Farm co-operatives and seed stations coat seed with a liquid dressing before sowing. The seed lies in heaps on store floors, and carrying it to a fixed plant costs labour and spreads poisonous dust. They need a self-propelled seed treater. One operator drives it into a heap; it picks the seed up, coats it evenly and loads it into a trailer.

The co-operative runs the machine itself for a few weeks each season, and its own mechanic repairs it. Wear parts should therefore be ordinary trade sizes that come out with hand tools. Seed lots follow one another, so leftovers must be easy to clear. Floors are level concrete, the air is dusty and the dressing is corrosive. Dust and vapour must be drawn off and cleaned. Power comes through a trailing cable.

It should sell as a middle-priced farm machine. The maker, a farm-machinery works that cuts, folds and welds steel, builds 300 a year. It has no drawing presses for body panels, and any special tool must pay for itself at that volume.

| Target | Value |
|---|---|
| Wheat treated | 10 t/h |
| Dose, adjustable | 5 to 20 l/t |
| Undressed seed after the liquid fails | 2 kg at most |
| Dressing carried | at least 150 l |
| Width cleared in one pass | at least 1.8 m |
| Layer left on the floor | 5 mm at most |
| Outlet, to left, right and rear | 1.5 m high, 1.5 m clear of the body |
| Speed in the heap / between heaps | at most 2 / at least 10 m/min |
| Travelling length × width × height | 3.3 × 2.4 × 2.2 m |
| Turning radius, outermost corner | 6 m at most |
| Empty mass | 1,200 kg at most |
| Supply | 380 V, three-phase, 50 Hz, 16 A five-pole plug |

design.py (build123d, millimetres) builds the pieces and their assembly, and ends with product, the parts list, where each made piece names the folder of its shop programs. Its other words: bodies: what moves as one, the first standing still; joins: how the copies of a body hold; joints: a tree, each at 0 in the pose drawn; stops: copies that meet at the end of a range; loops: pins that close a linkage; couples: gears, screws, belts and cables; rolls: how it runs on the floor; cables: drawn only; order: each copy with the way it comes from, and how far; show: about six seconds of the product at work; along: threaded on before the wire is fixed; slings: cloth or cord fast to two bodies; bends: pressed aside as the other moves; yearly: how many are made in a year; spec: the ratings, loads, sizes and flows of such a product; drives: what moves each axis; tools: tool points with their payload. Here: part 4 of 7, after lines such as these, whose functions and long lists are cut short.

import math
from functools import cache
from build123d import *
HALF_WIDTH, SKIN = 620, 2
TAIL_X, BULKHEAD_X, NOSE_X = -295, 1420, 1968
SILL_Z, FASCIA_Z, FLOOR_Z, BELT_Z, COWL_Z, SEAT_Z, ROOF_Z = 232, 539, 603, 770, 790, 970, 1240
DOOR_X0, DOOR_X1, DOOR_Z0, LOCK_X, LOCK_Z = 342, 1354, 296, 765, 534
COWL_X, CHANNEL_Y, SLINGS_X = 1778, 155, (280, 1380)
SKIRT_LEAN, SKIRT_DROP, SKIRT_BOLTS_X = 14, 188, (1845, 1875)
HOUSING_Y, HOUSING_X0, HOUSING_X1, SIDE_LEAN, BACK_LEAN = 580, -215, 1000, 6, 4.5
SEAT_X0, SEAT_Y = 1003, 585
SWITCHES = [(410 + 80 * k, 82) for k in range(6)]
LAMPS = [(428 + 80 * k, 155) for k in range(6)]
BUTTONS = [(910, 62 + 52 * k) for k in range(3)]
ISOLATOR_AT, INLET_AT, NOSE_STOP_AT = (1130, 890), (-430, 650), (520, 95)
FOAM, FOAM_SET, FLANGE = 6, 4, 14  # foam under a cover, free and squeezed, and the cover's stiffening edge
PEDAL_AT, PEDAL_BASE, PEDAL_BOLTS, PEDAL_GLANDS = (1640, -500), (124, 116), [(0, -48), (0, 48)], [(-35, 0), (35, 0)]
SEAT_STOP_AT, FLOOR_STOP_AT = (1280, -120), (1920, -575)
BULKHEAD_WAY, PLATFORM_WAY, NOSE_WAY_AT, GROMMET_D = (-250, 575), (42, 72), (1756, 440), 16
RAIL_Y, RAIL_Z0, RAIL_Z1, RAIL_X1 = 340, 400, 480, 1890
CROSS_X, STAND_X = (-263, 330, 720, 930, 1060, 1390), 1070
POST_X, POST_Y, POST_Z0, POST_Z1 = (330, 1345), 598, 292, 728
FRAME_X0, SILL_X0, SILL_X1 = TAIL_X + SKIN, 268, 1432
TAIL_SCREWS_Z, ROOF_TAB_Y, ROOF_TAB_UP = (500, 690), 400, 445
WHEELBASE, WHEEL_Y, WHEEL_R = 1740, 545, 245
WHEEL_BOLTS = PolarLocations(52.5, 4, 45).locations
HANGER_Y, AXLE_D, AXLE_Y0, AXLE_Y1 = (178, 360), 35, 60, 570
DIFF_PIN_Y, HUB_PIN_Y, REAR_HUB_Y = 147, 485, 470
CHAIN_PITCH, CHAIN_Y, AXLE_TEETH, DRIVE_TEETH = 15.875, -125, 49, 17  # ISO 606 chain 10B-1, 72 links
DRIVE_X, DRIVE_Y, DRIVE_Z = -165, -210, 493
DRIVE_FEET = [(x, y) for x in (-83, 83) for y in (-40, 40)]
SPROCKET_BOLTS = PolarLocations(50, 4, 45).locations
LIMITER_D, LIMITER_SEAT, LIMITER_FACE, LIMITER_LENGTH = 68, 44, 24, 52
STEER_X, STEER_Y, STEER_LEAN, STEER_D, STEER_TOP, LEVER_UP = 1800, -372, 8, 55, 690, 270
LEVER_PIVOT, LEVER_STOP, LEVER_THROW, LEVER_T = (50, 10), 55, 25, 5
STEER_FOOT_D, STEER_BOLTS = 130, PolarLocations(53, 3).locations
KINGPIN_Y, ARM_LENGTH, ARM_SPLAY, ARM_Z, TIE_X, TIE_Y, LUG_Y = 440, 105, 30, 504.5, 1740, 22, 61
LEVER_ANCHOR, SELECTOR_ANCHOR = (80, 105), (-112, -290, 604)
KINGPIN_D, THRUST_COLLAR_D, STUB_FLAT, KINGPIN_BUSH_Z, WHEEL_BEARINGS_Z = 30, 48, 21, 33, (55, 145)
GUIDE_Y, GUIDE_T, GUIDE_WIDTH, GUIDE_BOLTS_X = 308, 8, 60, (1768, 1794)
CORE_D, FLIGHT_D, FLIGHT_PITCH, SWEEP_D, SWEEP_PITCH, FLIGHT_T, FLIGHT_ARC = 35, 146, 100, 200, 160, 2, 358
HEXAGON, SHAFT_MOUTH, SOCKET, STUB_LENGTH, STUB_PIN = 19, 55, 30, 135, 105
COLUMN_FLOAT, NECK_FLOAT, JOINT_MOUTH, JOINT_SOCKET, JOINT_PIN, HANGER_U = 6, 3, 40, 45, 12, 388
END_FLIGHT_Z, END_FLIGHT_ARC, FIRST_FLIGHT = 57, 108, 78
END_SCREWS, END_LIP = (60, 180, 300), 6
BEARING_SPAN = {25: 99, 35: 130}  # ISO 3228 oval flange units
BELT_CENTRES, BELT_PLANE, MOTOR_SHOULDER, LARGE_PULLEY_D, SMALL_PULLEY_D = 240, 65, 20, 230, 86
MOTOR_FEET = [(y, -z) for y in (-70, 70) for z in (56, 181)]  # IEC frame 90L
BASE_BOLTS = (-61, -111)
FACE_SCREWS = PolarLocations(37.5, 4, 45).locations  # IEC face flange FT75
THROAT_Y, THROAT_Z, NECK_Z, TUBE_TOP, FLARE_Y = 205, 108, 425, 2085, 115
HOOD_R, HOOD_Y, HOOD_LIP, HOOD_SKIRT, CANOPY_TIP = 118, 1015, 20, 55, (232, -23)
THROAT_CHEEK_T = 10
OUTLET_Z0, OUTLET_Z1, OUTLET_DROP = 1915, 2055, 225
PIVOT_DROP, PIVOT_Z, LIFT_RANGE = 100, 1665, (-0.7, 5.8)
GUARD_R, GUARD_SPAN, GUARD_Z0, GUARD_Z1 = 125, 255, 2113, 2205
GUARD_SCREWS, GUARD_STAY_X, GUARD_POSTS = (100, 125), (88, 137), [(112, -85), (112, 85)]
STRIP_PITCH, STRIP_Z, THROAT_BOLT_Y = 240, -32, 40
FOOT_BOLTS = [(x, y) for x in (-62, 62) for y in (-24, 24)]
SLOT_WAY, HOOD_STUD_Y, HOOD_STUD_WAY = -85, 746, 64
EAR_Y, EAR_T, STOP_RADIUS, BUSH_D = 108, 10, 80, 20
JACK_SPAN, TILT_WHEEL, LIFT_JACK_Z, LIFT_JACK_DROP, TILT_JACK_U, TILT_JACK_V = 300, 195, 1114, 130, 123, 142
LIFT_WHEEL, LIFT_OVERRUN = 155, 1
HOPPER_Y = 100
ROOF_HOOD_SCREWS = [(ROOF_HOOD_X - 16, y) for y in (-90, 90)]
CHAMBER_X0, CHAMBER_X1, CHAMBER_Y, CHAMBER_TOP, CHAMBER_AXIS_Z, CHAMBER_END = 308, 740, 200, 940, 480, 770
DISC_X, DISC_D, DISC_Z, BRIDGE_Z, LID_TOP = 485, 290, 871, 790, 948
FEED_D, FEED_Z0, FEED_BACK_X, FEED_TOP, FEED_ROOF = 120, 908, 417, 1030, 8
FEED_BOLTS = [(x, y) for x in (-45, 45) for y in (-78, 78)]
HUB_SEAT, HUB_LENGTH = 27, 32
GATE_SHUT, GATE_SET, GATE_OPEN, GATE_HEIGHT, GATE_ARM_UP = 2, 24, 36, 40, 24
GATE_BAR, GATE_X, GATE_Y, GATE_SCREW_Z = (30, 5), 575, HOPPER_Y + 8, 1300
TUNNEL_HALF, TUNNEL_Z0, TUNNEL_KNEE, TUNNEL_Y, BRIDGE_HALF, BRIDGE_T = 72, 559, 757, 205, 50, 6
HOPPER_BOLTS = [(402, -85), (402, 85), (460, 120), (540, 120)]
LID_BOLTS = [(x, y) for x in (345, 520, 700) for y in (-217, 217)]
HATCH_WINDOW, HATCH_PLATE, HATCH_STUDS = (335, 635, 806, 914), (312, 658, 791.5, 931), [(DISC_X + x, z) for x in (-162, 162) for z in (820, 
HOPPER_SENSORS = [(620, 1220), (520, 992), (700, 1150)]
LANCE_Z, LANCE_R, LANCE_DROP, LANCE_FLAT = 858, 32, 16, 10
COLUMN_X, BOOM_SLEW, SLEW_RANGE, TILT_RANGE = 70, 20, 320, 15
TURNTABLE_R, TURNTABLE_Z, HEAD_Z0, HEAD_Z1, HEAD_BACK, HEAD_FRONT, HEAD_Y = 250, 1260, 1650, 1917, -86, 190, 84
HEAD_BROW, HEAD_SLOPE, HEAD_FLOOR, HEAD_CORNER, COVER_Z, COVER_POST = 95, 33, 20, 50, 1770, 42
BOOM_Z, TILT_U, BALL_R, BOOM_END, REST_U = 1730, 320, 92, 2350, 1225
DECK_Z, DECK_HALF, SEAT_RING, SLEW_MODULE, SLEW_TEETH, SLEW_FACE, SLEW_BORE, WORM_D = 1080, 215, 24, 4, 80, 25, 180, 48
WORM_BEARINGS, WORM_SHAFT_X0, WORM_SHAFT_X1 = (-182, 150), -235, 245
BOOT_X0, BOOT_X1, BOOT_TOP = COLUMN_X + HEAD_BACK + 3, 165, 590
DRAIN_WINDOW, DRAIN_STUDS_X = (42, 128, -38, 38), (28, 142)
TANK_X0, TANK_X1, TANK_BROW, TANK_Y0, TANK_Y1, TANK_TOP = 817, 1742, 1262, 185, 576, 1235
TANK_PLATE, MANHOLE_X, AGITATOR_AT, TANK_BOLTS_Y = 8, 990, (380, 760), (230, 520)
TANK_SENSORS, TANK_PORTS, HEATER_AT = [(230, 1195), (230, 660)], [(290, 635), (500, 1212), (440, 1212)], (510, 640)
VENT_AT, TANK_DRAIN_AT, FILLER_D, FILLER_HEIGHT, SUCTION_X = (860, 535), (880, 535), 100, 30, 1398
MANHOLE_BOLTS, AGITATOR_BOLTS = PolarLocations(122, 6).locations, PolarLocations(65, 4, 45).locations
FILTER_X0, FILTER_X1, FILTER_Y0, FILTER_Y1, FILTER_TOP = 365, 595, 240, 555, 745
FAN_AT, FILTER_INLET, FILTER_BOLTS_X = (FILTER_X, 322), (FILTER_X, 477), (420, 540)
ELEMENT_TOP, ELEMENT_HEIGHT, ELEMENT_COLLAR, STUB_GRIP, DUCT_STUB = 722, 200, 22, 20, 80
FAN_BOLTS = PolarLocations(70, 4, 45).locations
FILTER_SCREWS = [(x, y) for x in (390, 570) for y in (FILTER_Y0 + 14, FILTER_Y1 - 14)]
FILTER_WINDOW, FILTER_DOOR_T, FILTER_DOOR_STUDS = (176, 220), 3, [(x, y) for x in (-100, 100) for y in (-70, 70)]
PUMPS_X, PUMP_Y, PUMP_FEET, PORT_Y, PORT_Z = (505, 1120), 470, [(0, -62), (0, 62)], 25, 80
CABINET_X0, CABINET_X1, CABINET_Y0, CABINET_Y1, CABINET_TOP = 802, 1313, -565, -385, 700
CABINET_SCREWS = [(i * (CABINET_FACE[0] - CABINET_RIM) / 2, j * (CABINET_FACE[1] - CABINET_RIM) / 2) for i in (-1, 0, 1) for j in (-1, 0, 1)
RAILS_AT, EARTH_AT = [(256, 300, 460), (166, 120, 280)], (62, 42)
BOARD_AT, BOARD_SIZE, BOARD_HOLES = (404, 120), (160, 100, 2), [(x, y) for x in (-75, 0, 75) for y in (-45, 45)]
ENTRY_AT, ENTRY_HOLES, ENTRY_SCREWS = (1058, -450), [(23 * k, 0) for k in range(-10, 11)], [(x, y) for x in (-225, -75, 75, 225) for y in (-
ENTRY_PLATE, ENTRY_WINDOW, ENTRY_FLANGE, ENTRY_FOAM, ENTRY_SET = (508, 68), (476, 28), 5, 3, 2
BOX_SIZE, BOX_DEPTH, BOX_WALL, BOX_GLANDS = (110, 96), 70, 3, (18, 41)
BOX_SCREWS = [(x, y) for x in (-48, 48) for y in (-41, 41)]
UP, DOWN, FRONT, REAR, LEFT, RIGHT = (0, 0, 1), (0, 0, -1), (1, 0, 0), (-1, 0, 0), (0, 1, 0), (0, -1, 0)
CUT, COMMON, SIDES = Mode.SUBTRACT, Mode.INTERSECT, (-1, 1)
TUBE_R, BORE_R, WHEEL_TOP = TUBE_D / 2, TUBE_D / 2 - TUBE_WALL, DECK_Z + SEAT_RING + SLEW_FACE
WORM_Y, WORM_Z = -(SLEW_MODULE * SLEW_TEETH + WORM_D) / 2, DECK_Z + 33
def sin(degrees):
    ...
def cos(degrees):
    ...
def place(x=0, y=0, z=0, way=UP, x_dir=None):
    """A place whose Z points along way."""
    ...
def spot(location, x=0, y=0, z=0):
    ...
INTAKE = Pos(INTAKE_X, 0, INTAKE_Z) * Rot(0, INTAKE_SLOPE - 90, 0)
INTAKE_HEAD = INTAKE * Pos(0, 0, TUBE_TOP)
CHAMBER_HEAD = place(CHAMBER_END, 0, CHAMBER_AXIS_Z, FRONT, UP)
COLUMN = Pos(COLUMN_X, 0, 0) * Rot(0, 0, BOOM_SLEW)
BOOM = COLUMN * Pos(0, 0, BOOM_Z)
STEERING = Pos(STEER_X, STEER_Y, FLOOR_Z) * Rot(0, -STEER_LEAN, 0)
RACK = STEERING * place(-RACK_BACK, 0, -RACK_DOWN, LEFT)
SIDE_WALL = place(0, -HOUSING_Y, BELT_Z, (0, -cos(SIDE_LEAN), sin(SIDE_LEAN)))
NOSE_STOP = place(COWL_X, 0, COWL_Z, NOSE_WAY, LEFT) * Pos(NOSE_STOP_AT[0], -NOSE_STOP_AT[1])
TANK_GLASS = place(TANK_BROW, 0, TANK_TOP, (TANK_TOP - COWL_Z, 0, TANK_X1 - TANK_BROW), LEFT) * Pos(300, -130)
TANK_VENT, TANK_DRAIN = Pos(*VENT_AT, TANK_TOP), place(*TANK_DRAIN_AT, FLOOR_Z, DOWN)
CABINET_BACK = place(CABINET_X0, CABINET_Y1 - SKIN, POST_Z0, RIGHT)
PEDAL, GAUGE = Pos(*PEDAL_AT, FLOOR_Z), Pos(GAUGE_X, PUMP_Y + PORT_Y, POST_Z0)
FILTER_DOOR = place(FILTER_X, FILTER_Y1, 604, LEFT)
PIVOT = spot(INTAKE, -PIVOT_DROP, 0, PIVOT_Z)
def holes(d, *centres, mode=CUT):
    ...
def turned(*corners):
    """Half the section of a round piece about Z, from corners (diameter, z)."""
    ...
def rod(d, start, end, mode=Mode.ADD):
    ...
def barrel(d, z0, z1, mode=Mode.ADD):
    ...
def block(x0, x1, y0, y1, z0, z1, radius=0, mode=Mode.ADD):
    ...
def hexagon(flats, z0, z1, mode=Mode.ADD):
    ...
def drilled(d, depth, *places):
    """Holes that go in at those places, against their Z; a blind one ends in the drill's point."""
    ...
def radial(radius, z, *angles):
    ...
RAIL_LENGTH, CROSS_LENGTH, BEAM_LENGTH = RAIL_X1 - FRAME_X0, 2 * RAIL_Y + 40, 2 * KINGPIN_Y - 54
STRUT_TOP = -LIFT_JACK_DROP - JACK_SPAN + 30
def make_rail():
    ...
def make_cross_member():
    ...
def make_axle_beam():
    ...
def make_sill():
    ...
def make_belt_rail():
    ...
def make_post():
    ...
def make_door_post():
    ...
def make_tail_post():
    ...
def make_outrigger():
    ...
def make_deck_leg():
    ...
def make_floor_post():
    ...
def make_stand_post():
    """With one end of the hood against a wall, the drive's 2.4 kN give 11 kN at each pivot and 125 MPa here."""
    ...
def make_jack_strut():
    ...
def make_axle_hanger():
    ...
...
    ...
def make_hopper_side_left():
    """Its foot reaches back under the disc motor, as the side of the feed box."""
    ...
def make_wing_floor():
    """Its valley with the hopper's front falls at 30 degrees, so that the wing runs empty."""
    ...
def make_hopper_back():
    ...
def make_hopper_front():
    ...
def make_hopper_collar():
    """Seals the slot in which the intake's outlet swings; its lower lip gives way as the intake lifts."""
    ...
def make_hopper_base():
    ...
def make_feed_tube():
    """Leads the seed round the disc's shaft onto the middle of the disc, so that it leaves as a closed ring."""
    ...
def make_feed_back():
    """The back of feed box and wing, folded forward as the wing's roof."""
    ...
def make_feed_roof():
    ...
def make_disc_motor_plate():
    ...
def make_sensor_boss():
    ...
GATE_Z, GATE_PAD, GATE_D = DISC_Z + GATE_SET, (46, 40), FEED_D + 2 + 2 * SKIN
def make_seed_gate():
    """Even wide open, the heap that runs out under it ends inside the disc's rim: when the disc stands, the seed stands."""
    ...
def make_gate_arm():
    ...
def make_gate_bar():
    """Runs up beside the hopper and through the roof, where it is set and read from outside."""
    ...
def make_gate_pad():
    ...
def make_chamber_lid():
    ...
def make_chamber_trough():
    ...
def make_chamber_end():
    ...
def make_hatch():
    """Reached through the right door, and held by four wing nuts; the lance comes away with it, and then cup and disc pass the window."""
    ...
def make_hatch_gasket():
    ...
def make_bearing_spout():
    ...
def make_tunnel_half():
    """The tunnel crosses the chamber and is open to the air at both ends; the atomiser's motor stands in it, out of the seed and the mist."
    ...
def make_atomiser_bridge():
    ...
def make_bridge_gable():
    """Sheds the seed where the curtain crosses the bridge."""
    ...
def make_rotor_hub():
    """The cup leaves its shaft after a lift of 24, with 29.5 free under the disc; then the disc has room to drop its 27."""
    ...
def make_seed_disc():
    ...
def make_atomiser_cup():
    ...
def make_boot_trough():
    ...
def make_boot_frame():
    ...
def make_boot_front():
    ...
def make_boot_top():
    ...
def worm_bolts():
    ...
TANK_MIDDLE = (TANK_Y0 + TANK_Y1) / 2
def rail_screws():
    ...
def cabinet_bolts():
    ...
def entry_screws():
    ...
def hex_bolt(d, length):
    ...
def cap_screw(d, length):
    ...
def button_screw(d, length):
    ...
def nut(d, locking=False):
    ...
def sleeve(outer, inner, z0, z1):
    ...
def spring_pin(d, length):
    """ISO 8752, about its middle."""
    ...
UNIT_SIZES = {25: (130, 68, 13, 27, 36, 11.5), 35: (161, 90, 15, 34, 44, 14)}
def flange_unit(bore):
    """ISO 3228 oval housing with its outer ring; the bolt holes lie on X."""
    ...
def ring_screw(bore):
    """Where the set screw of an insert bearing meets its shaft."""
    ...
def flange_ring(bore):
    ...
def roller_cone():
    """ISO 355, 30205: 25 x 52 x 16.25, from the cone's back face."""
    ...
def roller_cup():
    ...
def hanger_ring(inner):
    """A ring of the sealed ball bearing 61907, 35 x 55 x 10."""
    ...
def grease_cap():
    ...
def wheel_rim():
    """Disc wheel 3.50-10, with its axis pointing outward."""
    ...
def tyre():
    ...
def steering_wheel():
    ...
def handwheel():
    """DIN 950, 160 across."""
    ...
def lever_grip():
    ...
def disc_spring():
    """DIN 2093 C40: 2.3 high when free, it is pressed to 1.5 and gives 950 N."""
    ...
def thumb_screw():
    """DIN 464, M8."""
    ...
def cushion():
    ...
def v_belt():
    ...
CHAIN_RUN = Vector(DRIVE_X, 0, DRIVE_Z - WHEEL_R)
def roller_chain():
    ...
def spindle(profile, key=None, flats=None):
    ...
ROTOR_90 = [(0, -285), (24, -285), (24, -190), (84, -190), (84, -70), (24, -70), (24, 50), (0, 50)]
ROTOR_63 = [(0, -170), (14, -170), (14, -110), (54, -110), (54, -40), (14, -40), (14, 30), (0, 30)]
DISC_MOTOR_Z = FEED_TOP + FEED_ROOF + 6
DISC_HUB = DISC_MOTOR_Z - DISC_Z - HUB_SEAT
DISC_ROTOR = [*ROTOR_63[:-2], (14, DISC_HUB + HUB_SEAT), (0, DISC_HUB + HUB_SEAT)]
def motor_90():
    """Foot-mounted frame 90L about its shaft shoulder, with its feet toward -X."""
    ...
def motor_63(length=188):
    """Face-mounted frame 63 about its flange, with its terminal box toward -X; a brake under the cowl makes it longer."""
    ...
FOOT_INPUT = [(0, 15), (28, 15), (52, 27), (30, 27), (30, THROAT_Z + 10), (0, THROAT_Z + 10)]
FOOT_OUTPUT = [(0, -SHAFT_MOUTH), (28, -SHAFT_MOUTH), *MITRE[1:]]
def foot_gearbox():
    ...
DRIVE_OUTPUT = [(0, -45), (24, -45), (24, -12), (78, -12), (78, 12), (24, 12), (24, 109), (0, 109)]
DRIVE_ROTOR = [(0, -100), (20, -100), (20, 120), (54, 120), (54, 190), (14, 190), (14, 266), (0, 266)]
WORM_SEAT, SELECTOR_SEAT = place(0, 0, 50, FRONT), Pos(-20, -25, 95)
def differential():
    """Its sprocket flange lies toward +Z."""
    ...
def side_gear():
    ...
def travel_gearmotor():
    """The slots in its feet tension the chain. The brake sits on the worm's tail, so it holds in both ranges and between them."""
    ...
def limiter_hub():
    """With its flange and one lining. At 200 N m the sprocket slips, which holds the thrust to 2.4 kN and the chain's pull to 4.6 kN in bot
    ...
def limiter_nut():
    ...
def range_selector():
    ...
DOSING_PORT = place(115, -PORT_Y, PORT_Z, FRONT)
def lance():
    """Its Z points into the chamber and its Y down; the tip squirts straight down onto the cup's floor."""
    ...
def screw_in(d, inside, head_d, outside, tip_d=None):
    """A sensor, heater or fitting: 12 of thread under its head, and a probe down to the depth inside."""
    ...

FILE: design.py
def hose_coupling():
    """Through a 22 mm hole, with a cap outside and a hose tail inside."""
    with BuildPart() as coupling:
        hexagon(30, 0, 8)
        revolve(turned((0, -36), (16, -36), (16, -16), (22, -16), (22, 0), (26, 0), (26, 12), (32, 12), (32, 28, 3), (0, 28)), Axis.Z)
    return coupling.part


def filler_cap():
    """A hollow bung with a pull web, 2.5 % over the neck's bore."""
    with BuildPart() as cap:
        revolve(turned((0, -20), (FILLER_D - 1.6, -20), (FILLER_D - 1.6, 0), (FILLER_D + 8, 0), (FILLER_D + 8, 4, 2), (FILLER_D - 12, 4), (FILLER_D - 12, -16), (0, -16)), Axis.Z)
        block(-FILLER_D / 2 + 4, FILLER_D / 2 - 4, -2, 2, -16, 4)
    return cap.part


def grommet(sheet):
    """For a sheet that lies under Z = 0."""
    lip = GROMMET_D + 2
    with BuildPart() as ring:
        revolve(turned((6.4, 2.5), (lip, 2.5), (lip, 0), (GROMMET_D, 0), (GROMMET_D, -sheet), (lip, -sheet), (lip, -sheet - 2.5), (6.4, -sheet - 2.5)), Axis.Z)
    return ring.part


def panel_device(width, height, rise, knob=None):
    """For a 22 mm hole: bezel, threaded shank and a contact block that passes its nut."""
    with BuildPart() as device:
        if width == height < 45:
            revolve(turned((0, 0), (28, 0), (28, rise / 3), (width, rise / 3 + 1), (width, rise, 5), (0, rise)), Axis.Z)
        else:
            block(-width / 2, width / 2, -height / 2, height / 2, 0, rise, 2)
        if knob:
            block(*knob, rise - 1, rise + 22, 3)
        barrel(22, -16, 0)
        barrel(20, -50, -16)
    return device.part


def panel_nut():
    with BuildPart() as ring:
        hexagon(27, 0, 6)
        barrel(22, 0, 6, CUT)
    return ring.part


def mains_inlet():
    """IEC 60309, 16 A, five poles."""
    with BuildPart() as inlet:
        block(-45, 45, -36, 36, 0, 5)
        barrel(58, 5, 42)
        barrel(52, 12, 42, CUT)
        barrel(48, -30, 0)
        for p in PolarLocations(13, 5).locations:
            rod(5, spot(p, z=12), spot(p, z=36))
        drilled(5.5, 5, *[Pos(36 * s, 0, 5) for s in SIDES])
    return inlet.part


def terminal_box(cables, *openings):
    """Its floor lies against the wall, and its two glands point toward -Y."""
    width, height = BOX_SIZE
    with BuildPart() as box:
        with BuildSketch():
            RectangleRounded(width, height, 7)
        extrude(amount=BOX_DEPTH)
        with BuildSketch(Plane.XY.offset(BOX_WALL)):
            Rectangle(width - 2 * BOX_WALL, height - 2 * BOX_WALL)
            holes(14, *BOX_SCREWS)
        extrude(amount=BOX_DEPTH, mode=CUT)
        drilled(3.7, 14, *[Pos(x, y, BOX_DEPTH) for x, y in BOX_SCREWS])
        for z, d in zip(BOX_GLANDS, cables):
            rod(22, (0, -height / 2, z), (0, -height / 2 - 20, z))
            rod(d + 0.2, (0, 0, z), (0, -height, z), CUT)
        for d, x in openings:
            drilled(d, BOX_WALL, Pos(x, 0, BOX_WALL))
    return box.part


def box_lid():
    with BuildPart() as lid:
        with BuildSketch():
            RectangleRounded(*BOX_SIZE, 7)
            holes(5.5, *BOX_SCREWS)
        extrude(amount=BOX_WALL)
    return lid.part


def din_rail(length):
    """EN 60715, 35 x 7.5."""
    with BuildPart() as rail:
        block(-length / 2, length / 2, -13.5, 13.5, 0, 7.5)
        block(-length / 2, length / 2, -17.5, 17.5, 6.5, 7.5)
        block(-length / 2, length / 2, -12.5, 12.5, 1, 7.5, mode=CUT)
        drilled(5.5, 1, *[Pos(s * (length / 2 - 8), 0, 1) for s in SIDES])
    return rail.part


def rail_device(width, depth):
    with BuildPart() as device:
        block(-width / 2, width / 2, -45, 45, 3, depth - 20)
        block(-width / 2, width / 2, -22, 22, 10, depth)
        block(-width / 2, width / 2, -17, 17, 3, 7.5, mode=CUT)
        block(-width / 2, width / 2, -17.55, 17.55, 6.45, 7.5, mode=CUT)
    return device.part


def ring_terminal():
    """Its barrel points along X."""
    with BuildPart() as lug:
        barrel(12, 0, 1)
        block(0, 14, -2.5, 2.5, 0, 1)
        block(12, 22, -2.5, 2.5, 0, 5)
        barrel(6.4, 0, 1, CUT)
    return lug.part


def cable_entry():
    """Bosses round its screw holes set the gasket's squeeze."""
    (x, y), top = (size / 2 for size in ENTRY_PLATE), ENTRY_FLANGE + 5
    with BuildPart() as plate:
        block(-x, x, -y, y, 0, ENTRY_FLANGE)
        block(12 - x, x - 12, -15, 15, ENTRY_FLANGE, top)
        for at in ENTRY_SCREWS:
            rod(9, (*at, 0), (*at, -ENTRY_SET))
        drilled(13, top, *[Pos(*p, top) for p in ENTRY_HOLES])
        drilled(5.5, top, *[Pos(*p, ENTRY_FLANGE) for p in ENTRY_SCREWS])
    return plate.part


# ---- Where the pieces sit

def copies(part, *places):
    return [at * part for at in places]


def on(bases, *places):
    return [base * at for base in bases for at in places]


def up(z, turn=0):
    return Pos(0, 0, z) * Rot(0, 0, turn)


def sideways(x, y, z, x_dir=None, frame=Pos()):
    """A right and a left place, each with its Z pointing outward."""
    return [frame * place(x, s * y, z, (0, s, 0), x_dir) for s in SIDES]


def flights(base, start, count, pitch=FLIGHT_PITCH):
    return [base * up(start + k * pitch) for k in range(count)]


def unit_bolts(bore):
    return [Pos(s * BEARING_SPAN[bore] / 2, 0, UNIT_SIZES[bore][2]) for s in SIDES]


FLIP, ACROSS = Rot(180, 0, 0), Rot(0, 90, 0)
DIFFERENTIAL = place(0, 0, WHEEL_R, RIGHT)
AXLES = sideways(0, 0, WHEEL_R)
AXLE_UNITS = on(AXLES, *[up(y) for y in HANGER_Y])
DRIVE = Pos(DRIVE_X, DRIVE_Y, DRIVE_Z)
DRIVE_HUB = place(DRIVE_X, CHAIN_Y - 4 - LIMITER_FACE, DRIVE_Z, LEFT, DOWN)
DRIVE_SEATS = [Pos(DRIVE_X + x, DRIVE_Y + y, RAIL_Z0 + 20) for x, y in DRIVE_FEET]
KINGPINS = [Pos(WHEELBASE, s * KINGPIN_Y, WHEEL_R) for s in SIDES]
ARMS = [KINGPINS[0] * up(ARM_Z - WHEEL_R, 180 - ARM_SPLAY), KINGPINS[1] * up(ARM_Z - 20 - WHEEL_R, 180 + ARM_SPLAY) * FLIP]
STUBS = sideways(WHEELBASE, KINGPIN_Y, WHEEL_R, UP)
WHEEL_BEARINGS = on(STUBS, up(WHEEL_BEARINGS_Z[0]), up(WHEEL_BEARINGS_Z[1]) * FLIP)
WHEELS = on(AXLES, up(WHEEL_Y)) + on(STUBS, up(WHEEL_Y - KINGPIN_Y))
TIE_EYES = [Vector(x, s * y, ARM_Z) for x, y in ((TIE_X, TIE_Y), ARM_EYE) for s in SIDES]
STEERING_ENDS = [STEERING * up(STEER_TUBE_Z0 - 3), STEERING * up(STEER_TOP + 3) * FLIP]
LEVER = STEERING * Pos(*LEVER_PIVOT, LEVER_UP + 10)
ANCHORS = [LEVER * place(*LEVER_ANCHOR, 12, FRONT), place(*SELECTOR_ANCHOR, FRONT)]

INTAKE_PIVOTS = sideways(-PIVOT_DROP, EAR_Y, PIVOT_Z, UP, INTAKE)
SWEEPS = sideways(0, 0, 0, None, INTAKE)
SWEEP_UNITS = sideways(0, HOOD_Y + 10, 0, (cos(SLOT_WAY + 90), 0, sin(SLOT_WAY + 90)), INTAKE)
PADDLES = on(SWEEPS, Pos(), up(0, 180))
STRIP = INTAKE * place(-HOOD_R, 0, STRIP_Z, REAR, UP)
BELT_BASES = [INTAKE_HEAD * up(MOTOR_SHOULDER), CHAMBER_HEAD * up(2 * BELT_PLANE - MOTOR_SHOULDER) * FLIP]
BELT_MOTORS = on(BELT_BASES, Pos(BELT_CENTRES, 0, 0))
SMALL_PULLEYS = on(BELT_MOTORS, up(BELT_PLANE - MOTOR_SHOULDER - 30))
LARGE_PULLEYS = on([INTAKE_HEAD, CHAMBER_HEAD], up(BELT_PLANE - 25))
JACKS = [INTAKE * place(-LIFT_JACK_DROP, 0, LIFT_JACK_Z, FRONT, DOWN), BOOM * Pos(TILT_JACK_U, TILT_JACK_V, 0)]

HANDWHEELS = [JACKS[0] * up(-LIFT_WHEEL), JACKS[1] * up(-TILT_WHEEL)]
BOOT = Pos(COLUMN_X, 0, CHAMBER_AXIS_Z)
CHAMBER = BOOT * place(way=FRONT, x_dir=UP)
HEAD_BOX = BOOM * FLIP
COVER = COLUMN * place(HEAD_BACK, 0, COVER_Z, REAR)
COVER_POSTS = [COVER, *[place(x, -TUBE_R - 8, z, RIGHT) for x, z in BELT_HOOD_SCREWS], *[INTAKE * Pos(*p, GUARD_Z0 - COVER_POST) for p in GUARD_POSTS]]
TUBE = BOOM * place(way=FRONT)
BALL = BOOM * Pos(TILT_U, 0, 0)
BOOM_PIVOTS = sideways(0, EAR_Y, 0, None, BALL)
PIVOTS = [*map(Pos, TIE_EYES), LEVER, LEVER * Pos(0, LEVER_STOP), *on(INTAKE_PIVOTS, Pos(), Pos(-STOP_RADIUS, 0)),
          *BOOM_PIVOTS, BOOM_PIVOTS[1] * Pos(-STOP_RADIUS, 0), *on(JACKS, *sideways(0, NUT_HALF, -JACK_SPAN))]
BOOM_HEAD = TUBE * up(BOOM_END, 30)
JOINT_SOCKETS = [TUBE * up(TILT_U - JOINT_MOUTH) * FLIP, TUBE * up(TILT_U + JOINT_MOUTH, 90)]
HANGER = TUBE * up(HANGER_U)
TUBE_ENDS = [INTAKE_HEAD, CHAMBER_HEAD, BOOM_HEAD]
SCREW_UNITS = on(TUBE_ENDS, Rot(0, 0, 90)) + SWEEP_UNITS
SCREW_STUBS = [INTAKE * up(INTAKE_CORE[1]), CHAMBER * up(CHAMBER_CORE[1]), TUBE * up(BOOM_CORE[1])] + on(SWEEPS, up(SWEEP_CORE[1]))
DECK = Pos(COLUMN_X, 0, DECK_Z)
WORM = place(COLUMN_X, WORM_Y, WORM_Z, FRONT)
RING_SCREWS = on(AXLE_UNITS, ring_screw(AXLE_D)) + on(SCREW_UNITS, ring_screw(25)) + [WORM * up(x) * ring_screw(20) for x in WORM_BEARINGS]
CRANK = place(WORM_SHAFT_X0 + 12, WORM_Y, WORM_Z, REAR, RIGHT)

ROTOR_MOTORS = [place(DISC_X, 0, DISC_MOTOR_Z, DOWN), Pos(DISC_X, 0, BRIDGE_Z - BRIDGE_T) * Rot(0, 0, 90)]
GATE = place(GATE_X, GATE_Y, 0, LEFT, REAR)
AGITATOR = place(TANK_X0 - 2, *AGITATOR_AT, FRONT, DOWN)
ROTOR_HUBS = [ROTOR_MOTORS[0] * up(DISC_HUB), ROTOR_MOTORS[1] * up(6), AGITATOR * up(126)]
MANHOLE = Pos(MANHOLE_X, TANK_MIDDLE, TANK_TOP)
FAN = Pos(*FAN_AT, FILTER_TOP + 3) * Rot(0, 0, 90)
ELEMENTS = [Pos(*at, ELEMENT_TOP) for at in (FILTER_INLET, FAN_AT)]
PUMPS = [Pos(x, PUMP_Y, POST_Z0) for x in PUMPS_X]
PUMP_BOLTS = on([*PUMPS, GAUGE], *[Pos(x, y, 6) for x, y in PUMP_FEET])
FLOW_SWITCH = PUMPS[0] * DOSING_PORT * up(1.5)
HATCH = place(0, -CHAMBER_Y, 0, RIGHT)
LANCE = place(DISC_X, -CHAMBER_Y - FOAM_SET, LANCE_Z, LEFT)
CABINET_FRONT = place((CABINET_X0 + CABINET_X1) / 2, CABINET_Y0, (POST_Z0 + CABINET_TOP) / 2, RIGHT)
LID_SCREWS = on([CABINET_FRONT], *[Pos(*p) for p in CABINET_SCREWS])
DIN_RAILS = [CABINET_BACK * Pos(x, y) for x, y, _ in RAILS_AT]
STARTERS = [DIN_RAILS[0] * Pos(46 * k, 0) for k in range(-4, 5)]
BREAKER, MAIN_CONTACTOR, HEATER_CONTACTOR, SUPPLY, SAFETY_RELAY = (DIN_RAILS[1] * Pos(x, 0) for x in (-88, -29, 17, 67.5, 107))
BOARD = CABINET_BACK * Pos(*BOARD_AT)
PANEL = SIDE_WALL * up(SKIN)
ISOLATOR = place(ISOLATOR_AT[0], -SEAT_Y - 3, ISOLATOR_AT[1], RIGHT)
TERMINAL_BOXES = [place(ISOLATOR_AT[0], SKIN - SEAT_Y, ISOLATOR_AT[1], LEFT, REAR), place(TAIL_X + SKIN, *INLET_AT, FRONT)]
DEVICES = on([PANEL], *[Pos(*p) for p in SWITCHES + LAMPS + BUTTONS]) + [NOSE_STOP, ISOLATOR]
DRIVER_STOPS = [Pos(*SEAT_STOP_AT, SEAT_Z + 3), Pos(*FLOOR_STOP_AT, FLOOR_Z)]
BOSSES = [place(x, HOPPER_Y, z, LEFT) for x, z in HOPPER_SENSORS]
TANK_BOSSES = [TANK_VENT, TANK_GLASS, TANK_DRAIN]
DOOR_LOCKS = [place(LOCK_X, -HALF_WIDTH, LOCK_Z, RIGHT), place(DOOR_X0 + DOOR_X1 - LOCK_X, HALF_WIDTH, LOCK_Z, LEFT)]
AGITATOR_STUDS = on(on([AGITATOR * up(2)], *AGITATOR_BOLTS), FLIP)
DRAIN_STUDS = [place(x, 0, RAIL_Z0 - 3, DOWN) for x in DRAIN_STUDS_X]
EARTH_STUDS = [place(COLUMN_X + 5 - DECK_HALF, -RAIL_Y, 720, REAR, UP), CABINET_BACK * Pos(*EARTH_AT), CABINET_BACK * Pos(*EARTH_AT, CABINET_Y1 - CABINET_Y0 - SKIN + FOAM_SET) * FLIP]
EARTH_LUGS = [EARTH_STUDS[0] * up(1), EARTH_STUDS[1] * up(1, 180), EARTH_STUDS[1] * up(2), EARTH_STUDS[2] * up(1)]
GUARD_STUDS = [place(x, y, PAN_FLOOR + 1, DOWN) for x, y in PAN_STUDS]
HOOD_STUDS = [INTAKE * Pos(0, s * HOOD_STUD_Y) * Rot(0, 90 - HOOD_STUD_WAY, 0) * up(HOOD_R) for s in SIDES]
COVER_STUDS = [HATCH * Pos(*p) for p in HATCH_STUDS] + [FILTER_DOOR * Pos(*p) for p in FILTER_DOOR_STUDS]
SHEET_SCREWS = [*[Pos(*p, FILTER_TOP + 3) for p in FILTER_SCREWS], *on(rail_screws(), up(1)), *[Pos(*p, ROOF_Z + SKIN) for p in ROOF_HOOD_SCREWS],
                *on(TERMINAL_BOXES, *[Pos(x, y, BOX_DEPTH + BOX_WALL) for x, y in BOX_SCREWS]), *on(entry_screws(), up(ENTRY_SET + ENTRY_FLANGE))]
SKIRT_NUTS, GUIDE_NUTS = ([Pos(x, s * RAIL_Y, RAIL_Z1) for s in SIDES for x in row] for row in (SKIRT_BOLTS_X, GUIDE_BOLTS_X))
FILTER_NUTS = [Pos(x, RAIL_Y, RAIL_Z1) for x in FILTER_BOLTS_X]
FRAME_NUTS, COVER_NUTS = SKIRT_NUTS + GUIDE_NUTS + FILTER_NUTS + on(DOOR_LOCKS, up(-SKIN)), on(side_screws() + tail_screws(), up(-SKIN))


def tank_fittings(*places):
    """On top of their sealing washers."""
    return [place(TANK_X0 - 1.5, y, z, REAR) for y, z in places]


if __name__ == "__main__":
    assembly = Compound(children=[
        # Frame
        *copies(make_rail(), *[place(FRAME_X0, s * RAIL_Y, RAIL_Z0 + 40, FRONT) for s in SIDES]),  # Rail
        *copies(make_cross_member(), *[place(x, -CROSS_LENGTH / 2, RAIL_Z0 - 30, LEFT) for x in CROSS_X]),  # Cross member
        place(WHEELBASE, -BEAM_LENGTH / 2, RAIL_Z0 - 30, LEFT) * make_axle_beam(),  # Axle beam-1
        *copies(make_kingpin_plate(), *on(KINGPINS[:1], *[up(z - WHEEL_R, -90) for z in (RAIL_Z0 - 68, RAIL_Z0)]), *on(KINGPINS[1:], *[up(z - WHEEL_R, 90) for z in (RAIL_Z0 - 68, RAIL_Z0)])),  # Kingpin plate
        *copies(make_kingpin_boss(), *on(KINGPINS, up(36))),  # Kingpin boss
        *copies(make_axle_hanger(), *[place(0, s * (y - 6), WHEEL_R, RIGHT) for s in SIDES for y in HANGER_Y]),  # Axle hanger
        Pos(DRIVE_X, DRIVE_Y, RAIL_Z0) * make_drive_plate(),  # Drive plate-1
        *copies(make_outrigger(), *[place(x, s * (RAIL_Y + 20), RAIL_Z1 - 20, (0, s, 0)) for s in SIDES for x in (FRAME_X0 + 20, *POST_X)]),  # Outrigger
        *copies(make_tail_post(), *[Pos(FRAME_X0 + 20, s * POST_Y, RAIL_Z1 - 40) for s in SIDES]),  # Tail post
        *copies(make_post(), *[Pos(x, s * POST_Y, POST_Z0) for s in SIDES for x in POST_X]),  # Post
        *copies(make_door_post(), *[Pos(at.position.X, s * POST_Y, POST_Z0) * Rot(0, 0, 90 * s) for s, at in zip(SIDES, DOOR_LOCKS)]),  # Door post
        *copies(make_sill(), *[place(SILL_X0, s * POST_Y, POST_Z0 - 30, FRONT) for s in SIDES]),  # Sill
        *copies(make_belt_rail(), *[place(FRAME_X0, s * POST_Y, POST_Z1 + 20, FRONT) for s in SIDES]),  # Belt rail
        *copies(make_tray(), *[Pos(sum(POST_X) / 2, 0, 0) * Rot(0, 0, a) for a in (180, 0)]),  # Tray
        *copies(make_deck_leg(), *[Pos(COLUMN_X + x, s * RAIL_Y, RAIL_Z1) for s in SIDES for x in (25 - DECK_HALF, DECK_HALF - 25)]),  # Deck leg
        *copies(make_floor_post(), *[Pos(x, s * RAIL_Y, RAIL_Z1) for x, s in ((1560, -1), (1560, 1), (TANK_X0 + 40, 1))]),  # Floor post
        *copies(make_stand_post(), *[Pos(STAND_X, s * (CHANNEL_Y - 20), RAIL_Z0) for s in SIDES]),  # Stand post
        *copies(make_stand_plate(), *[place(PIVOT.X, s * (EAR_Y + 4) + 3, PIVOT.Z, RIGHT) for s in SIDES]),  # Stand plate
        INTAKE * place(STRUT_TOP, 0, LIFT_JACK_Z + 55, REAR, UP) * make_jack_strut(),  # Jack strut-1
        *copies(make_motor_stand(), *[BELT_BASES[1] * place(0, s * (TUBE_R + 4) - 4, 0, LEFT) for s in SIDES]),  # Motor stand
        *copies(make_housing_bracket(), *[Pos(at.position.X, 0, 0) * Rot(0, 0, 180 * (at.position.Y > 0)) for at in side_screws()]),  # Housing bracket
        *copies(sleeve(11, 8, -14, 0), *FRAME_NUTS),  # Frame rivet nut
        *copies(sleeve(9, 6, -12, 0), *COVER_NUTS),  # Cover rivet nut

        # Body
        Pos(0, -HALF_WIDTH, 0) * make_rear_wing_right(),  # Rear wing right-1
        Pos(0, HALF_WIDTH, 0) * make_rear_wing_left(),  # Rear wing left-1
        Pos(0, -HALF_WIDTH, 0) * make_front_wing_right(),  # Front wing right-1
        Pos(0, HALF_WIDTH, 0) * make_front_wing_left(),  # Front wing left-1
        Pos(NOSE_X, -HALF_WIDTH, FASCIA_Z) * Rot(0, -SKIRT_LEAN, 0) * make_skirt_right(),  # Skirt right-1
        Pos(NOSE_X, HALF_WIDTH, FASCIA_Z) * Rot(0, -SKIRT_LEAN, 0) * make_skirt_left(),  # Skirt left-1
        *copies(make_skirt_bracket(), *[Pos(0, s * RAIL_Y, 0) for s in SIDES]),  # Skirt bracket
        *copies(hex_bolt(8, 20), *on(SKIRT_NUTS, up(5))),  # Skirt bolt
        *copies(make_channel_wall(), Pos(0, -CHANNEL_Y - SKIN, 0), Pos(0, CHANNEL_Y, 0)),  # Channel wall
        place(0, -CHANNEL_Y - SKIN - 10, 0, RIGHT) * make_edge_rail(),  # Edge rail-1
        Pos(BULKHEAD_X, 0, 0) * make_bulkhead(),  # Bulkhead-1
        make_platform(),  # Platform-1
        Pos(STEER_X, STEER_Y, FLOOR_Z - 3) * make_column_pad(),  # Column pad-1
        Pos(STEER_X, STEER_Y, FLOOR_Z) * make_mat(),  # Mat-1
        make_tank_floor(),  # Tank floor-1
        make_nose_cover(),  # Nose cover-1
        make_seat_box(),  # Seat box-1
        ISOLATOR * up(-3) * make_isolator_plate(),  # Isolator plate-1
        Pos(CUSHION_X, CUSHION_Y, SEAT_Z) * make_seat_plate(),  # Seat plate-1
        Pos(CUSHION_X, CUSHION_Y, SEAT_Z + 3) * cushion(),  # Seat cushion-1
        *copies(hex_bolt(8, 12), *[place(CUSHION_X + x, CUSHION_Y + y, SEAT_Z, DOWN) for x, y in CUSHION_BOLTS]),  # Cushion bolt
        *copies(make_door(), *[Pos((DOOR_X0 + DOOR_X1) / 2, s * HALF_WIDTH, 0) * Rot(0, 0, 90 + 90 * s) for s in SIDES]),  # Door
        make_housing(),  # Housing-1
        Pos(HOUSING_X1, 0, 0) * make_housing_front(),  # Housing front-1
        make_roof_hood(),  # Roof hood-1
        *copies(make_roof_tab(), *[Pos(0, s * ROOF_TAB_Y, 0) for s in SIDES]),  # Roof tab
        make_tail_panel(),  # Tail panel-1
        SIDE_WALL * make_control_panel(),  # Control panel-1
        SIDE_WALL * make_side_cover(),  # Side cover-1
        *copies(button_screw(6, 16), *side_screws(SKIN), *tail_screws(), *on([BOOM_HEAD], *radial(TUBE_R + 2.3, -5, *END_SCREWS)), *on(LID_SCREWS, up(FOAM_SET + SKIN))),  # Panel screw

        # Rear axle and travel drive
        *copies(flange_unit(AXLE_D), *AXLE_UNITS),  # Axle bearing
        *copies(flange_ring(AXLE_D), *AXLE_UNITS),  # Axle bearing ring
        *copies(hex_bolt(12, 30), *on(AXLE_UNITS, *unit_bolts(AXLE_D))),  # Axle bearing bolt
        DIFFERENTIAL * differential(),  # Differential-1
        *copies(side_gear(), *AXLES),  # Side gear
        DIFFERENTIAL * up(-CHAIN_Y - 4) * make_axle_sprocket(),  # Axle sprocket-1
        *copies(make_half_shaft(), *on(AXLES, up(AXLE_Y0))),  # Half shaft
        *copies(make_rear_hub(), *on(AXLES, up(REAR_HUB_Y))),  # Rear hub
        *copies(spring_pin(10, 50), *on(AXLES, up(DIFF_PIN_Y) * ACROSS, up(HUB_PIN_Y) * ACROSS)),  # Axle pin
        DRIVE * travel_gearmotor(),  # Travel gearmotor-1
        DRIVE * WORM_SEAT * spindle(DRIVE_ROTOR),  # Travel rotor-1
        DRIVE * place(way=LEFT, x_dir=DOWN) * spindle(DRIVE_OUTPUT, key=(8, 15, 60, 106)),  # Travel output-1
        DRIVE * SELECTOR_SEAT * range_selector(),  # Range selector-1
        *copies(sleeve(20, 10.5, 0, 2), *DRIVE_SEATS),  # Drive washer
        *copies(hex_bolt(10, 20), *on(DRIVE_SEATS, up(2)), *on([DIFFERENTIAL * up(4 - CHAIN_Y)], *SPROCKET_BOLTS)),  # Drive bolt
        DRIVE_HUB * limiter_hub(),  # Limiter hub-1
        DRIVE_HUB * up(LIMITER_FACE) * make_drive_sprocket(),  # Drive sprocket-1
        DRIVE_HUB * up(LIMITER_FACE + 8) * limiter_nut(),  # Limiter nut-1
        place(0, CHAIN_Y, WHEEL_R, RIGHT, CHAIN_RUN) * roller_chain(),  # Chain-1

        # Front axle and wheels
        *copies(make_kingpin_bush(), *on(KINGPINS, up(KINGPIN_BUSH_Z), up(239) * FLIP)),  # Kingpin bush
        *copies(make_stub_axle(), *STUBS),  # Stub axle

        *copies(make_kingpin(), *on(KINGPINS, up(0, 90))),  # Kingpin
        *copies(make_thrust_collar(), *on(KINGPINS, up(STUB_FLAT))),  # Thrust collar
        *copies(make_steering_arm(), *ARMS),  # Steering arm
        *copies(spring_pin(8, 50), *on(KINGPINS, up(ARM_Z - 10 - WHEEL_R, 90) * ACROSS), *on(KINGPINS, ACROSS)),  # Arm pin
        *copies(make_front_hub(), *on(STUBS, up(47))),  # Front hub
        *copies(sleeve(52, 35, 0, 7), *on(STUBS, up(47))),  # Hub seal
        *copies(roller_cup(), *WHEEL_BEARINGS),  # Wheel bearing
        *copies(roller_cone(), *WHEEL_BEARINGS),  # Wheel bearing cone
        *copies(sleeve(37, 21, 0, 3), *on(STUBS, up(145))),  # Hub washer
        *copies(nut(20, locking=True), *on(STUBS, up(148))),  # Hub nut
        *copies(grease_cap(), *on(STUBS, up(146))),  # Grease cap
        *copies(make_hub_flange(), *on(WHEELS, up(1))),  # Hub flange
        *copies(wheel_rim(), *WHEELS),  # Wheel
        *copies(tyre(), *WHEELS),  # Tyre
        *copies(hex_bolt(12, 16), *on(on(WHEELS, up(5)), *WHEEL_BOLTS)),  # Wheel bolt

        # Steering
        make_rack_guide_right(),  # Rack guide right-1
        make_rack_guide_left(),  # Rack guide left-1
        RACK * make_rack(),  # Rack-1
        up(ARM_Z) * make_rack_lug(),  # Rack lug-1
        *copies(make_lug_post(), *[Pos(0, s * (LUG_Y + 5), 0) for s in SIDES]),  # Lug post
        *copies(cap_screw(8, 12), *[RACK * place(0, 12.5, z, LEFT) for z in RACK_STOPS]),  # Rack stop
        *copies(make_tie_rod(), *[up(1) * place(*TIE_EYES[k], UP, TIE_EYES[k + 2] - TIE_EYES[k]) for k in (0, 1)]),  # Tie rod
        *copies(sleeve(28, 20.1, 0, 1), *map(Pos, TIE_EYES)),  # Shim
        STEERING * make_steering_tube(),  # Steering tube-1
        Pos(STEER_X, STEER_Y, FLOOR_Z) * make_steering_foot(),  # Steering foot-1
        Pos(spot(STEERING, z=(9 + STEER_COLLAR_FORM[-1][1]) / cos(STEER_LEAN))) * up(-1) * FLIP * make_steering_collar(),  # Steering collar-1
        *copies(hex_bolt(8, 20), *on([Pos(STEER_X, STEER_Y, FLOOR_Z + 8)], *STEER_BOLTS), *on(GUIDE_NUTS, up(GUIDE_T))),  # Steering bolt
        *copies(make_bush_seat(), *STEERING_ENDS),  # Bush seat
        *copies(sleeve(26.045, 20.1, 0, 25), *STEERING_ENDS),  # Steering bush
        STEERING * make_steering_shaft(),  # Steering shaft-1
        STEERING * up(STEER_SHAFT_Z0) * make_pinion(),  # Pinion-1
        STEERING * up(STEER_TOP + 4) * steering_wheel(),  # Steering wheel-1
        STEERING * up(LEVER_UP) * make_lever_bracket(),  # Lever bracket-1
        *copies(make_cable_anchor(), *ANCHORS),  # Cable anchor
        LEVER * sleeve(37, 20.3, 0, 1),  # Friction washer-1
        LEVER * up(1) * make_range_lever(),  # Range lever-1
        LEVER * up(1 + LEVER_T) * disc_spring(),  # Disc spring-1
        LEVER * place(0, 205, 1 + LEVER_T / 2, LEFT) * lever_grip(),  # Lever grip-1

        # Pivots: tie rods, range lever, intake, boom, jack nuts
        *copies(make_pivot_bush(), *PIVOTS),  # Pivot bush
        *copies(hex_bolt(10, 25), *on(PIVOTS, up(15))),  # Pivot bolt

        # Screw jacks: intake, boom
        *copies(make_fork_web(), *on(JACKS, *[place(-FORK_REACH, 0, z, REAR) for z in (-JACK_SPAN, 0)])),  # Fork web
        *copies(make_nut_cheek(), *on(JACKS, *sideways(0, FORK_HALF, -JACK_SPAN))),  # Nut cheek
        *copies(make_thrust_cheek(), *on(JACKS, *sideways(0, THRUST_HALF, 0))),  # Thrust cheek
        *copies(make_jack_nut(), *on(JACKS, place(0, 0, -JACK_SPAN, LEFT, UP))),  # Jack nut
        *copies(make_thrust_trunnion(), *on(JACKS, place(0, 0, 0, LEFT, UP))),  # Thrust trunnion
        *copies(spring_pin(6, 50), *on(JACKS, *[Pos(0, y) * ACROSS for y in TRUNNION_PINS])),  # Trunnion pin
        *copies(make_jack_screw(), *JACKS),  # Jack screw
        *copies(sleeve(30, 17, 0, 3), *on(JACKS, up(JACK_SHOULDER))),  # Thrust washer
        *copies(sleeve(26, 12, 0, THRUST_BEARING), *on(JACKS, up(TRUNNION_FLAT))),  # Thrust bearing
        *copies(nut(12, locking=True), *on(JACKS, up(JACK_LOCK))),  # Jack lock nut
        *copies(handwheel(), *HANDWHEELS),  # Handwheel

        # Intake
        INTAKE * make_intake_tube(),  # Intake tube-1
        INTAKE * up(NECK_Z) * make_neck_ring(),  # Neck ring-1
        *copies(make_flare_half(), INTAKE * Rot(0, 0, 180), INTAKE),  # Flare half
        INTAKE * up(THROAT_Z) * make_throat_wall(),  # Throat wall-1
        INTAKE * place(3 - HOOD_R, 0, 0, REAR, UP) * make_throat_floor(),  # Throat floor-1
        INTAKE * make_canopy(),  # Canopy-1
        *copies(make_throat_cheek(), *[INTAKE * Pos(0, s * (THROAT_Y + THROAT_CHEEK_T / 2)) for s in SIDES]),  # Throat cheek
        INTAKE * make_foot_gusset(),  # Foot gusset-1
        *copies(make_hood_half(), *[INTAKE * Pos(0, s * HOOD_MIDDLE) for s in SIDES]),  # Hood half
        *copies(make_hood_end(), *[INTAKE * Pos(0, s * (HOOD_Y + 5)) for s in SIDES]),  # Hood end
        *copies(make_floor_strip(), STRIP * up(5) * FLIP, STRIP),  # Floor strip
        *copies(make_clamp_bar(), STRIP * up(11) * FLIP, STRIP * up(5)),  # Clamp bar
        *copies(button_screw(6, 16), *[STRIP * Pos(0, s * y, -3) * FLIP for s in SIDES for y in STRIP_BOLTS]),  # Strip screw
        *copies(make_outlet_half(), *on([INTAKE * up((OUTLET_Z0 + OUTLET_Z1) / 2)], FLIP, Pos())),  # Outlet half
        *copies(make_saddle(), *[INTAKE * up(z) for z in (LIFT_JACK_Z + 35, PIVOT_Z - 120, PIVOT_Z + 35)]),  # Saddle
        *copies(make_intake_ear(), *INTAKE_PIVOTS),  # Intake ear
        *copies(make_motor_cheek(), *[BELT_BASES[0] * place(0, s * (TUBE_R + 4) - 4, 0, LEFT) for s in SIDES]),  # Motor cheek
        INTAKE * make_guard_stay(),  # Guard stay-1
        INTAKE * make_guard_band(),  # Guard band-1
        INTAKE * up(GUARD_Z1) * make_guard_cover(),  # Guard cover-1
        INTAKE * up(GUARD_Z0) * make_guard_back(),  # Guard back-1
        *copies(button_screw(6, 8), *on([INTAKE], *guard_screws())),  # Guard screw
        INTAKE * foot_gearbox(),  # Foot gearbox-1
        INTAKE * spindle(FOOT_INPUT, flats=[(THROAT_Z + 10, THROAT_Z + 50)]),  # Foot input-1
        SWEEPS[1] * spindle(FOOT_OUTPUT, flats=[(SHAFT_MOUTH, SHAFT_MOUTH + 40), (-SHAFT_MOUTH - 40, -SHAFT_MOUTH)]),  # Foot output-1
        *copies(hex_bolt(6, 16), *[INTAKE * place(x, y, THROAT_Z - 10, DOWN) for x, y in FOOT_BOLTS], *cabinet_bolts(), *[PEDAL * Pos(*p, 4) for p in PEDAL_BOLTS]),  # Foot bolt

        # Conveyor screws: intake, chamber, boom, gathering, column, neck
        INTAKE * up(INTAKE_CORE[0]) * make_intake_core(),  # Intake core-1
        CHAMBER * up(CHAMBER_CORE[0]) * make_chamber_core(),  # Chamber core-1
        TUBE * up(BOOM_CORE[0]) * make_boom_core(),  # Boom core-1
        *copies(make_gathering_core(), *on(SWEEPS, up(SWEEP_CORE[0]))),  # Gathering core
        BOOT * up(COLUMN_CORE[0]) * make_column_core(),  # Column core-1
        TUBE * up(NECK_CORE[0]) * make_neck_core(),  # Neck core-1
        *copies(make_drive_socket(), INTAKE * up(THROAT_Z + 10), CHAMBER * up(SHAFT_MOUTH), TUBE * up(SHAFT_MOUTH + NECK_FLOAT), *on([*SWEEPS, BOOT], up(SHAFT_MOUTH)),
                HEAD_BOX * up(SHAFT_MOUTH + COLUMN_FLOAT)),  # Drive socket
        *copies(make_joint_socket(), *JOINT_SOCKETS),  # Joint socket
        *copies(spring_pin(6, 32), *on(JOINT_SOCKETS, place(0, 0, JOINT_PIN, LEFT))),  # Joint pin
        HANGER * make_screw_hanger(),  # Screw hanger-1
        HANGER * hanger_ring(False),  # Hanger bearing-1
        HANGER * hanger_ring(True),  # Hanger bearing ring-1
        *copies(make_stub_shaft(), *SCREW_STUBS),  # Stub shaft
        *copies(make_flight(), *flights(INTAKE, 160, 18), *flights(CHAMBER, FIRST_FLIGHT, 6), *flights(TUBE, HANGER_U + 20, 17),
                *flights(BOOT, END_FLIGHT_Z + FLIGHT_PITCH * END_FLIGHT_ARC / 360, 11), *flights(TUBE, FIRST_FLIGHT, 2)),  # Flight
        BOOT * up(END_FLIGHT_Z, -END_FLIGHT_ARC) * make_end_flight(),  # End flight-1
        *copies(make_left_hand_sweep(), *flights(SWEEPS[0], 115, 5, SWEEP_PITCH)),  # Left hand sweep
        *copies(make_right_hand_sweep(), *flights(SWEEPS[1], 115, 5, SWEEP_PITCH)),  # Right hand sweep
        *copies(make_paddle(), *PADDLES),  # Paddle
        *copies(make_end_plate(), *TUBE_ENDS),  # End plate
        *copies(button_screw(6, 12), *on(TUBE_ENDS[:2], *radial(TUBE_R, -5, *END_SCREWS)), *on([HANGER], *radial(TUBE_R, 5, *HANGER_SPOKES))),  # End screw
        *copies(flange_unit(25), *SCREW_UNITS),  # Screw bearing
        *copies(flange_ring(25), *SCREW_UNITS),  # Screw bearing ring
        *copies(hex_bolt(10, 25), *on(SCREW_UNITS, *unit_bolts(25)), *on([DECK * up(14)], *worm_bolts())),  # Screw bearing bolt

        # Belt drives: intake, discharge
        *copies(make_motor_base(), *BELT_BASES),  # Motor base
        *copies(hex_bolt(8, 16), *on(BELT_BASES, *[at for z in BASE_BOLTS for at in sideways(95, 94, z)]), *on(FILTER_NUTS, up(SKIN)), *[Pos(x, y, HOPPER_FOOT) for x, y in HOPPER_BOLTS]),  # Base bolt
        *copies(hex_bolt(8, 30), *on(BELT_MOTORS, *[place(-96, y, z, REAR) for y, z in MOTOR_FEET])),  # Motor bolt
        *copies(nut(8, locking=True), *on(BELT_MOTORS, *[place(-80, y, z, FRONT) for y, z in MOTOR_FEET])),  # Motor nut
        BELT_MOTORS[0] * motor_90(),  # Intake motor-1
        BELT_MOTORS[0] * spindle(ROTOR_90, key=(8, 15, 18, 46)),  # Intake rotor-1
        BELT_MOTORS[1] * motor_90(),  # Discharge motor-1
        BELT_MOTORS[1] * spindle(ROTOR_90, key=(8, 15, 18, 46)),  # Discharge rotor-1
        *copies(make_small_pulley(), *SMALL_PULLEYS),  # Small pulley
        *copies(make_large_pulley(), *LARGE_PULLEYS),  # Large pulley
        *copies(spring_pin(8, 50), *on(LARGE_PULLEYS, up(10) * ACROSS)),  # Pulley pin
        *copies(v_belt(), *on(TUBE_ENDS[:2], up(BELT_PLANE))),  # Belt
        make_belt_hood(),  # Belt hood-1
        Pos(BELT_HOOD_X[0], 0, 0) * make_belt_shield(),  # Belt shield-1
        make_belt_pan(),  # Belt pan-1
        Pos(BELT_HOOD_X[0], 0, 0) * make_pan_back(),  # Pan back-1
        Pos(BELT_HOOD_X[1] - SKIN, 0, 0) * make_pan_front(),  # Pan front-1
        *copies(sleeve(6, 0, -10, 0), DRIVE_HUB * place(-22, 0, 8, REAR), *on(SMALL_PULLEYS, place(-22, 0, 10, REAR)), *on(ROTOR_HUBS, place(-17, 0, 12, REAR))),  # Set screw

        # Chamber, gate and hopper
        *copies(make_chamber_end(), Pos(CHAMBER_X0, 0, 0), Pos(CHAMBER_X1 - 3, 0, 0)),  # Chamber end
        make_chamber_trough(),  # Chamber trough-1
        CHAMBER_HEAD * make_bearing_spout(),  # Bearing spout-1
        HATCH * make_hatch_gasket(),  # Hatch gasket-1
        HATCH * up(FOAM_SET) * make_hatch(),  # Hatch-1
        Pos(DISC_X, 0, BRIDGE_Z) * make_atomiser_bridge(),  # Atomiser bridge-1
        *copies(make_tunnel_half(), *on([Pos(DISC_X, 0, 0)], up(0, 180), Pos())),  # Tunnel half
        *copies(make_bridge_gable(), *on([Pos(DISC_X, 0, BRIDGE_Z)], up(0, 180), Pos())),  # Bridge gable
        up(LID_TOP) * make_chamber_lid(),  # Chamber lid-1
        *copies(hex_bolt(6, 10), *[place(x, y, CHAMBER_TOP - SKIN, DOWN) for x, y in LID_BOLTS], *on(on([FAN * up(-3)], *FAN_BOLTS), FLIP)),  # Lid bolt
        ROTOR_MOTORS[0] * motor_63(238),  # Disc motor-1
        ROTOR_MOTORS[0] * spindle(DISC_ROTOR, key=(5, 9, DISC_HUB + 2, DISC_HUB + 25)),  # Disc rotor-1
        ROTOR_MOTORS[1] * motor_63(),  # Atomiser motor-1
        ROTOR_MOTORS[1] * spindle(ROTOR_63, key=(5, 9, 8, 28)),  # Atomiser rotor-1
        *copies(cap_screw(5, 16), *on(on(ROTOR_MOTORS, up(6)), *FACE_SCREWS)),  # Face screw
        *copies(make_rotor_hub(), *ROTOR_HUBS),  # Rotor hub
        ROTOR_HUBS[0] * up(HUB_SEAT) * make_seed_disc(),  # Seed disc-1
        ROTOR_HUBS[1] * up(HUB_SEAT + 1.5) * make_atomiser_cup(),  # Atomiser cup-1
        Pos(DISC_X, 0, FEED_TOP + FEED_ROOF) * make_disc_motor_plate(),  # Disc motor plate-1
        *copies(hex_bolt(6, 12), *[Pos(DISC_X + x, y, DISC_MOTOR_Z) for x, y in FEED_BOLTS]),  # Feed bolt
        Pos(DISC_X, 0, GATE_Z) * make_seed_gate(),  # Seed gate-1
        Pos(DISC_X, 0, GATE_Z + GATE_ARM_UP) * make_gate_arm(),  # Gate arm-1
        GATE * make_gate_bar(),  # Gate bar-1
        GATE * Pos(0, GATE_SCREW_Z, HOPPER_Y - GATE_Y) * make_gate_pad(),  # Gate pad-1
        GATE * Pos(0, GATE_SCREW_Z, GATE_BAR[1]) * thumb_screw(),  # Thumb screw-1
        up(LID_TOP) * make_hopper_base(),  # Hopper base-1
        Pos(DISC_X, 0, FEED_Z0) * make_feed_tube(),  # Feed tube-1
        make_feed_back(),  # Feed back-1
        WING_FLOOR.location * make_wing_floor(),  # Wing floor-1
        Pos(DISC_X, 0, FEED_TOP) * make_feed_roof(),  # Feed roof-1
        Pos(0, SKIN / 2 - HOPPER_Y, 0) * make_hopper_side(),  # Hopper side-1
        Pos(0, HOPPER_Y - SKIN / 2, 0) * make_hopper_side_left(),  # Hopper side left-1
        make_hopper_back(),  # Hopper back-1
        make_hopper_front(),  # Hopper front-1
        INTAKE * OUTLET_WINDOW * make_hopper_collar(),  # Hopper collar-1
        *copies(make_sensor_boss(), *BOSSES),  # Sensor boss
        *copies(screw_in(18, 22, 18, 55), *on(BOSSES[:2], up(6)), *tank_fittings(*TANK_SENSORS), BOSSES[2] * up(6)),  # Level sensor
        LANCE * lance(),  # Lance-1

        # Boot, lower column and slewing gear
        make_boot_trough(),  # Boot trough-1
        Pos(BOOT_X0, 0, 0) * make_boot_frame(),  # Boot frame-1
        Pos(BOOT_X1, 0, 0) * make_boot_front(),  # Boot front-1
        Pos(COLUMN_X, 0, BOOT_TOP) * make_boot_top(),  # Boot top-1
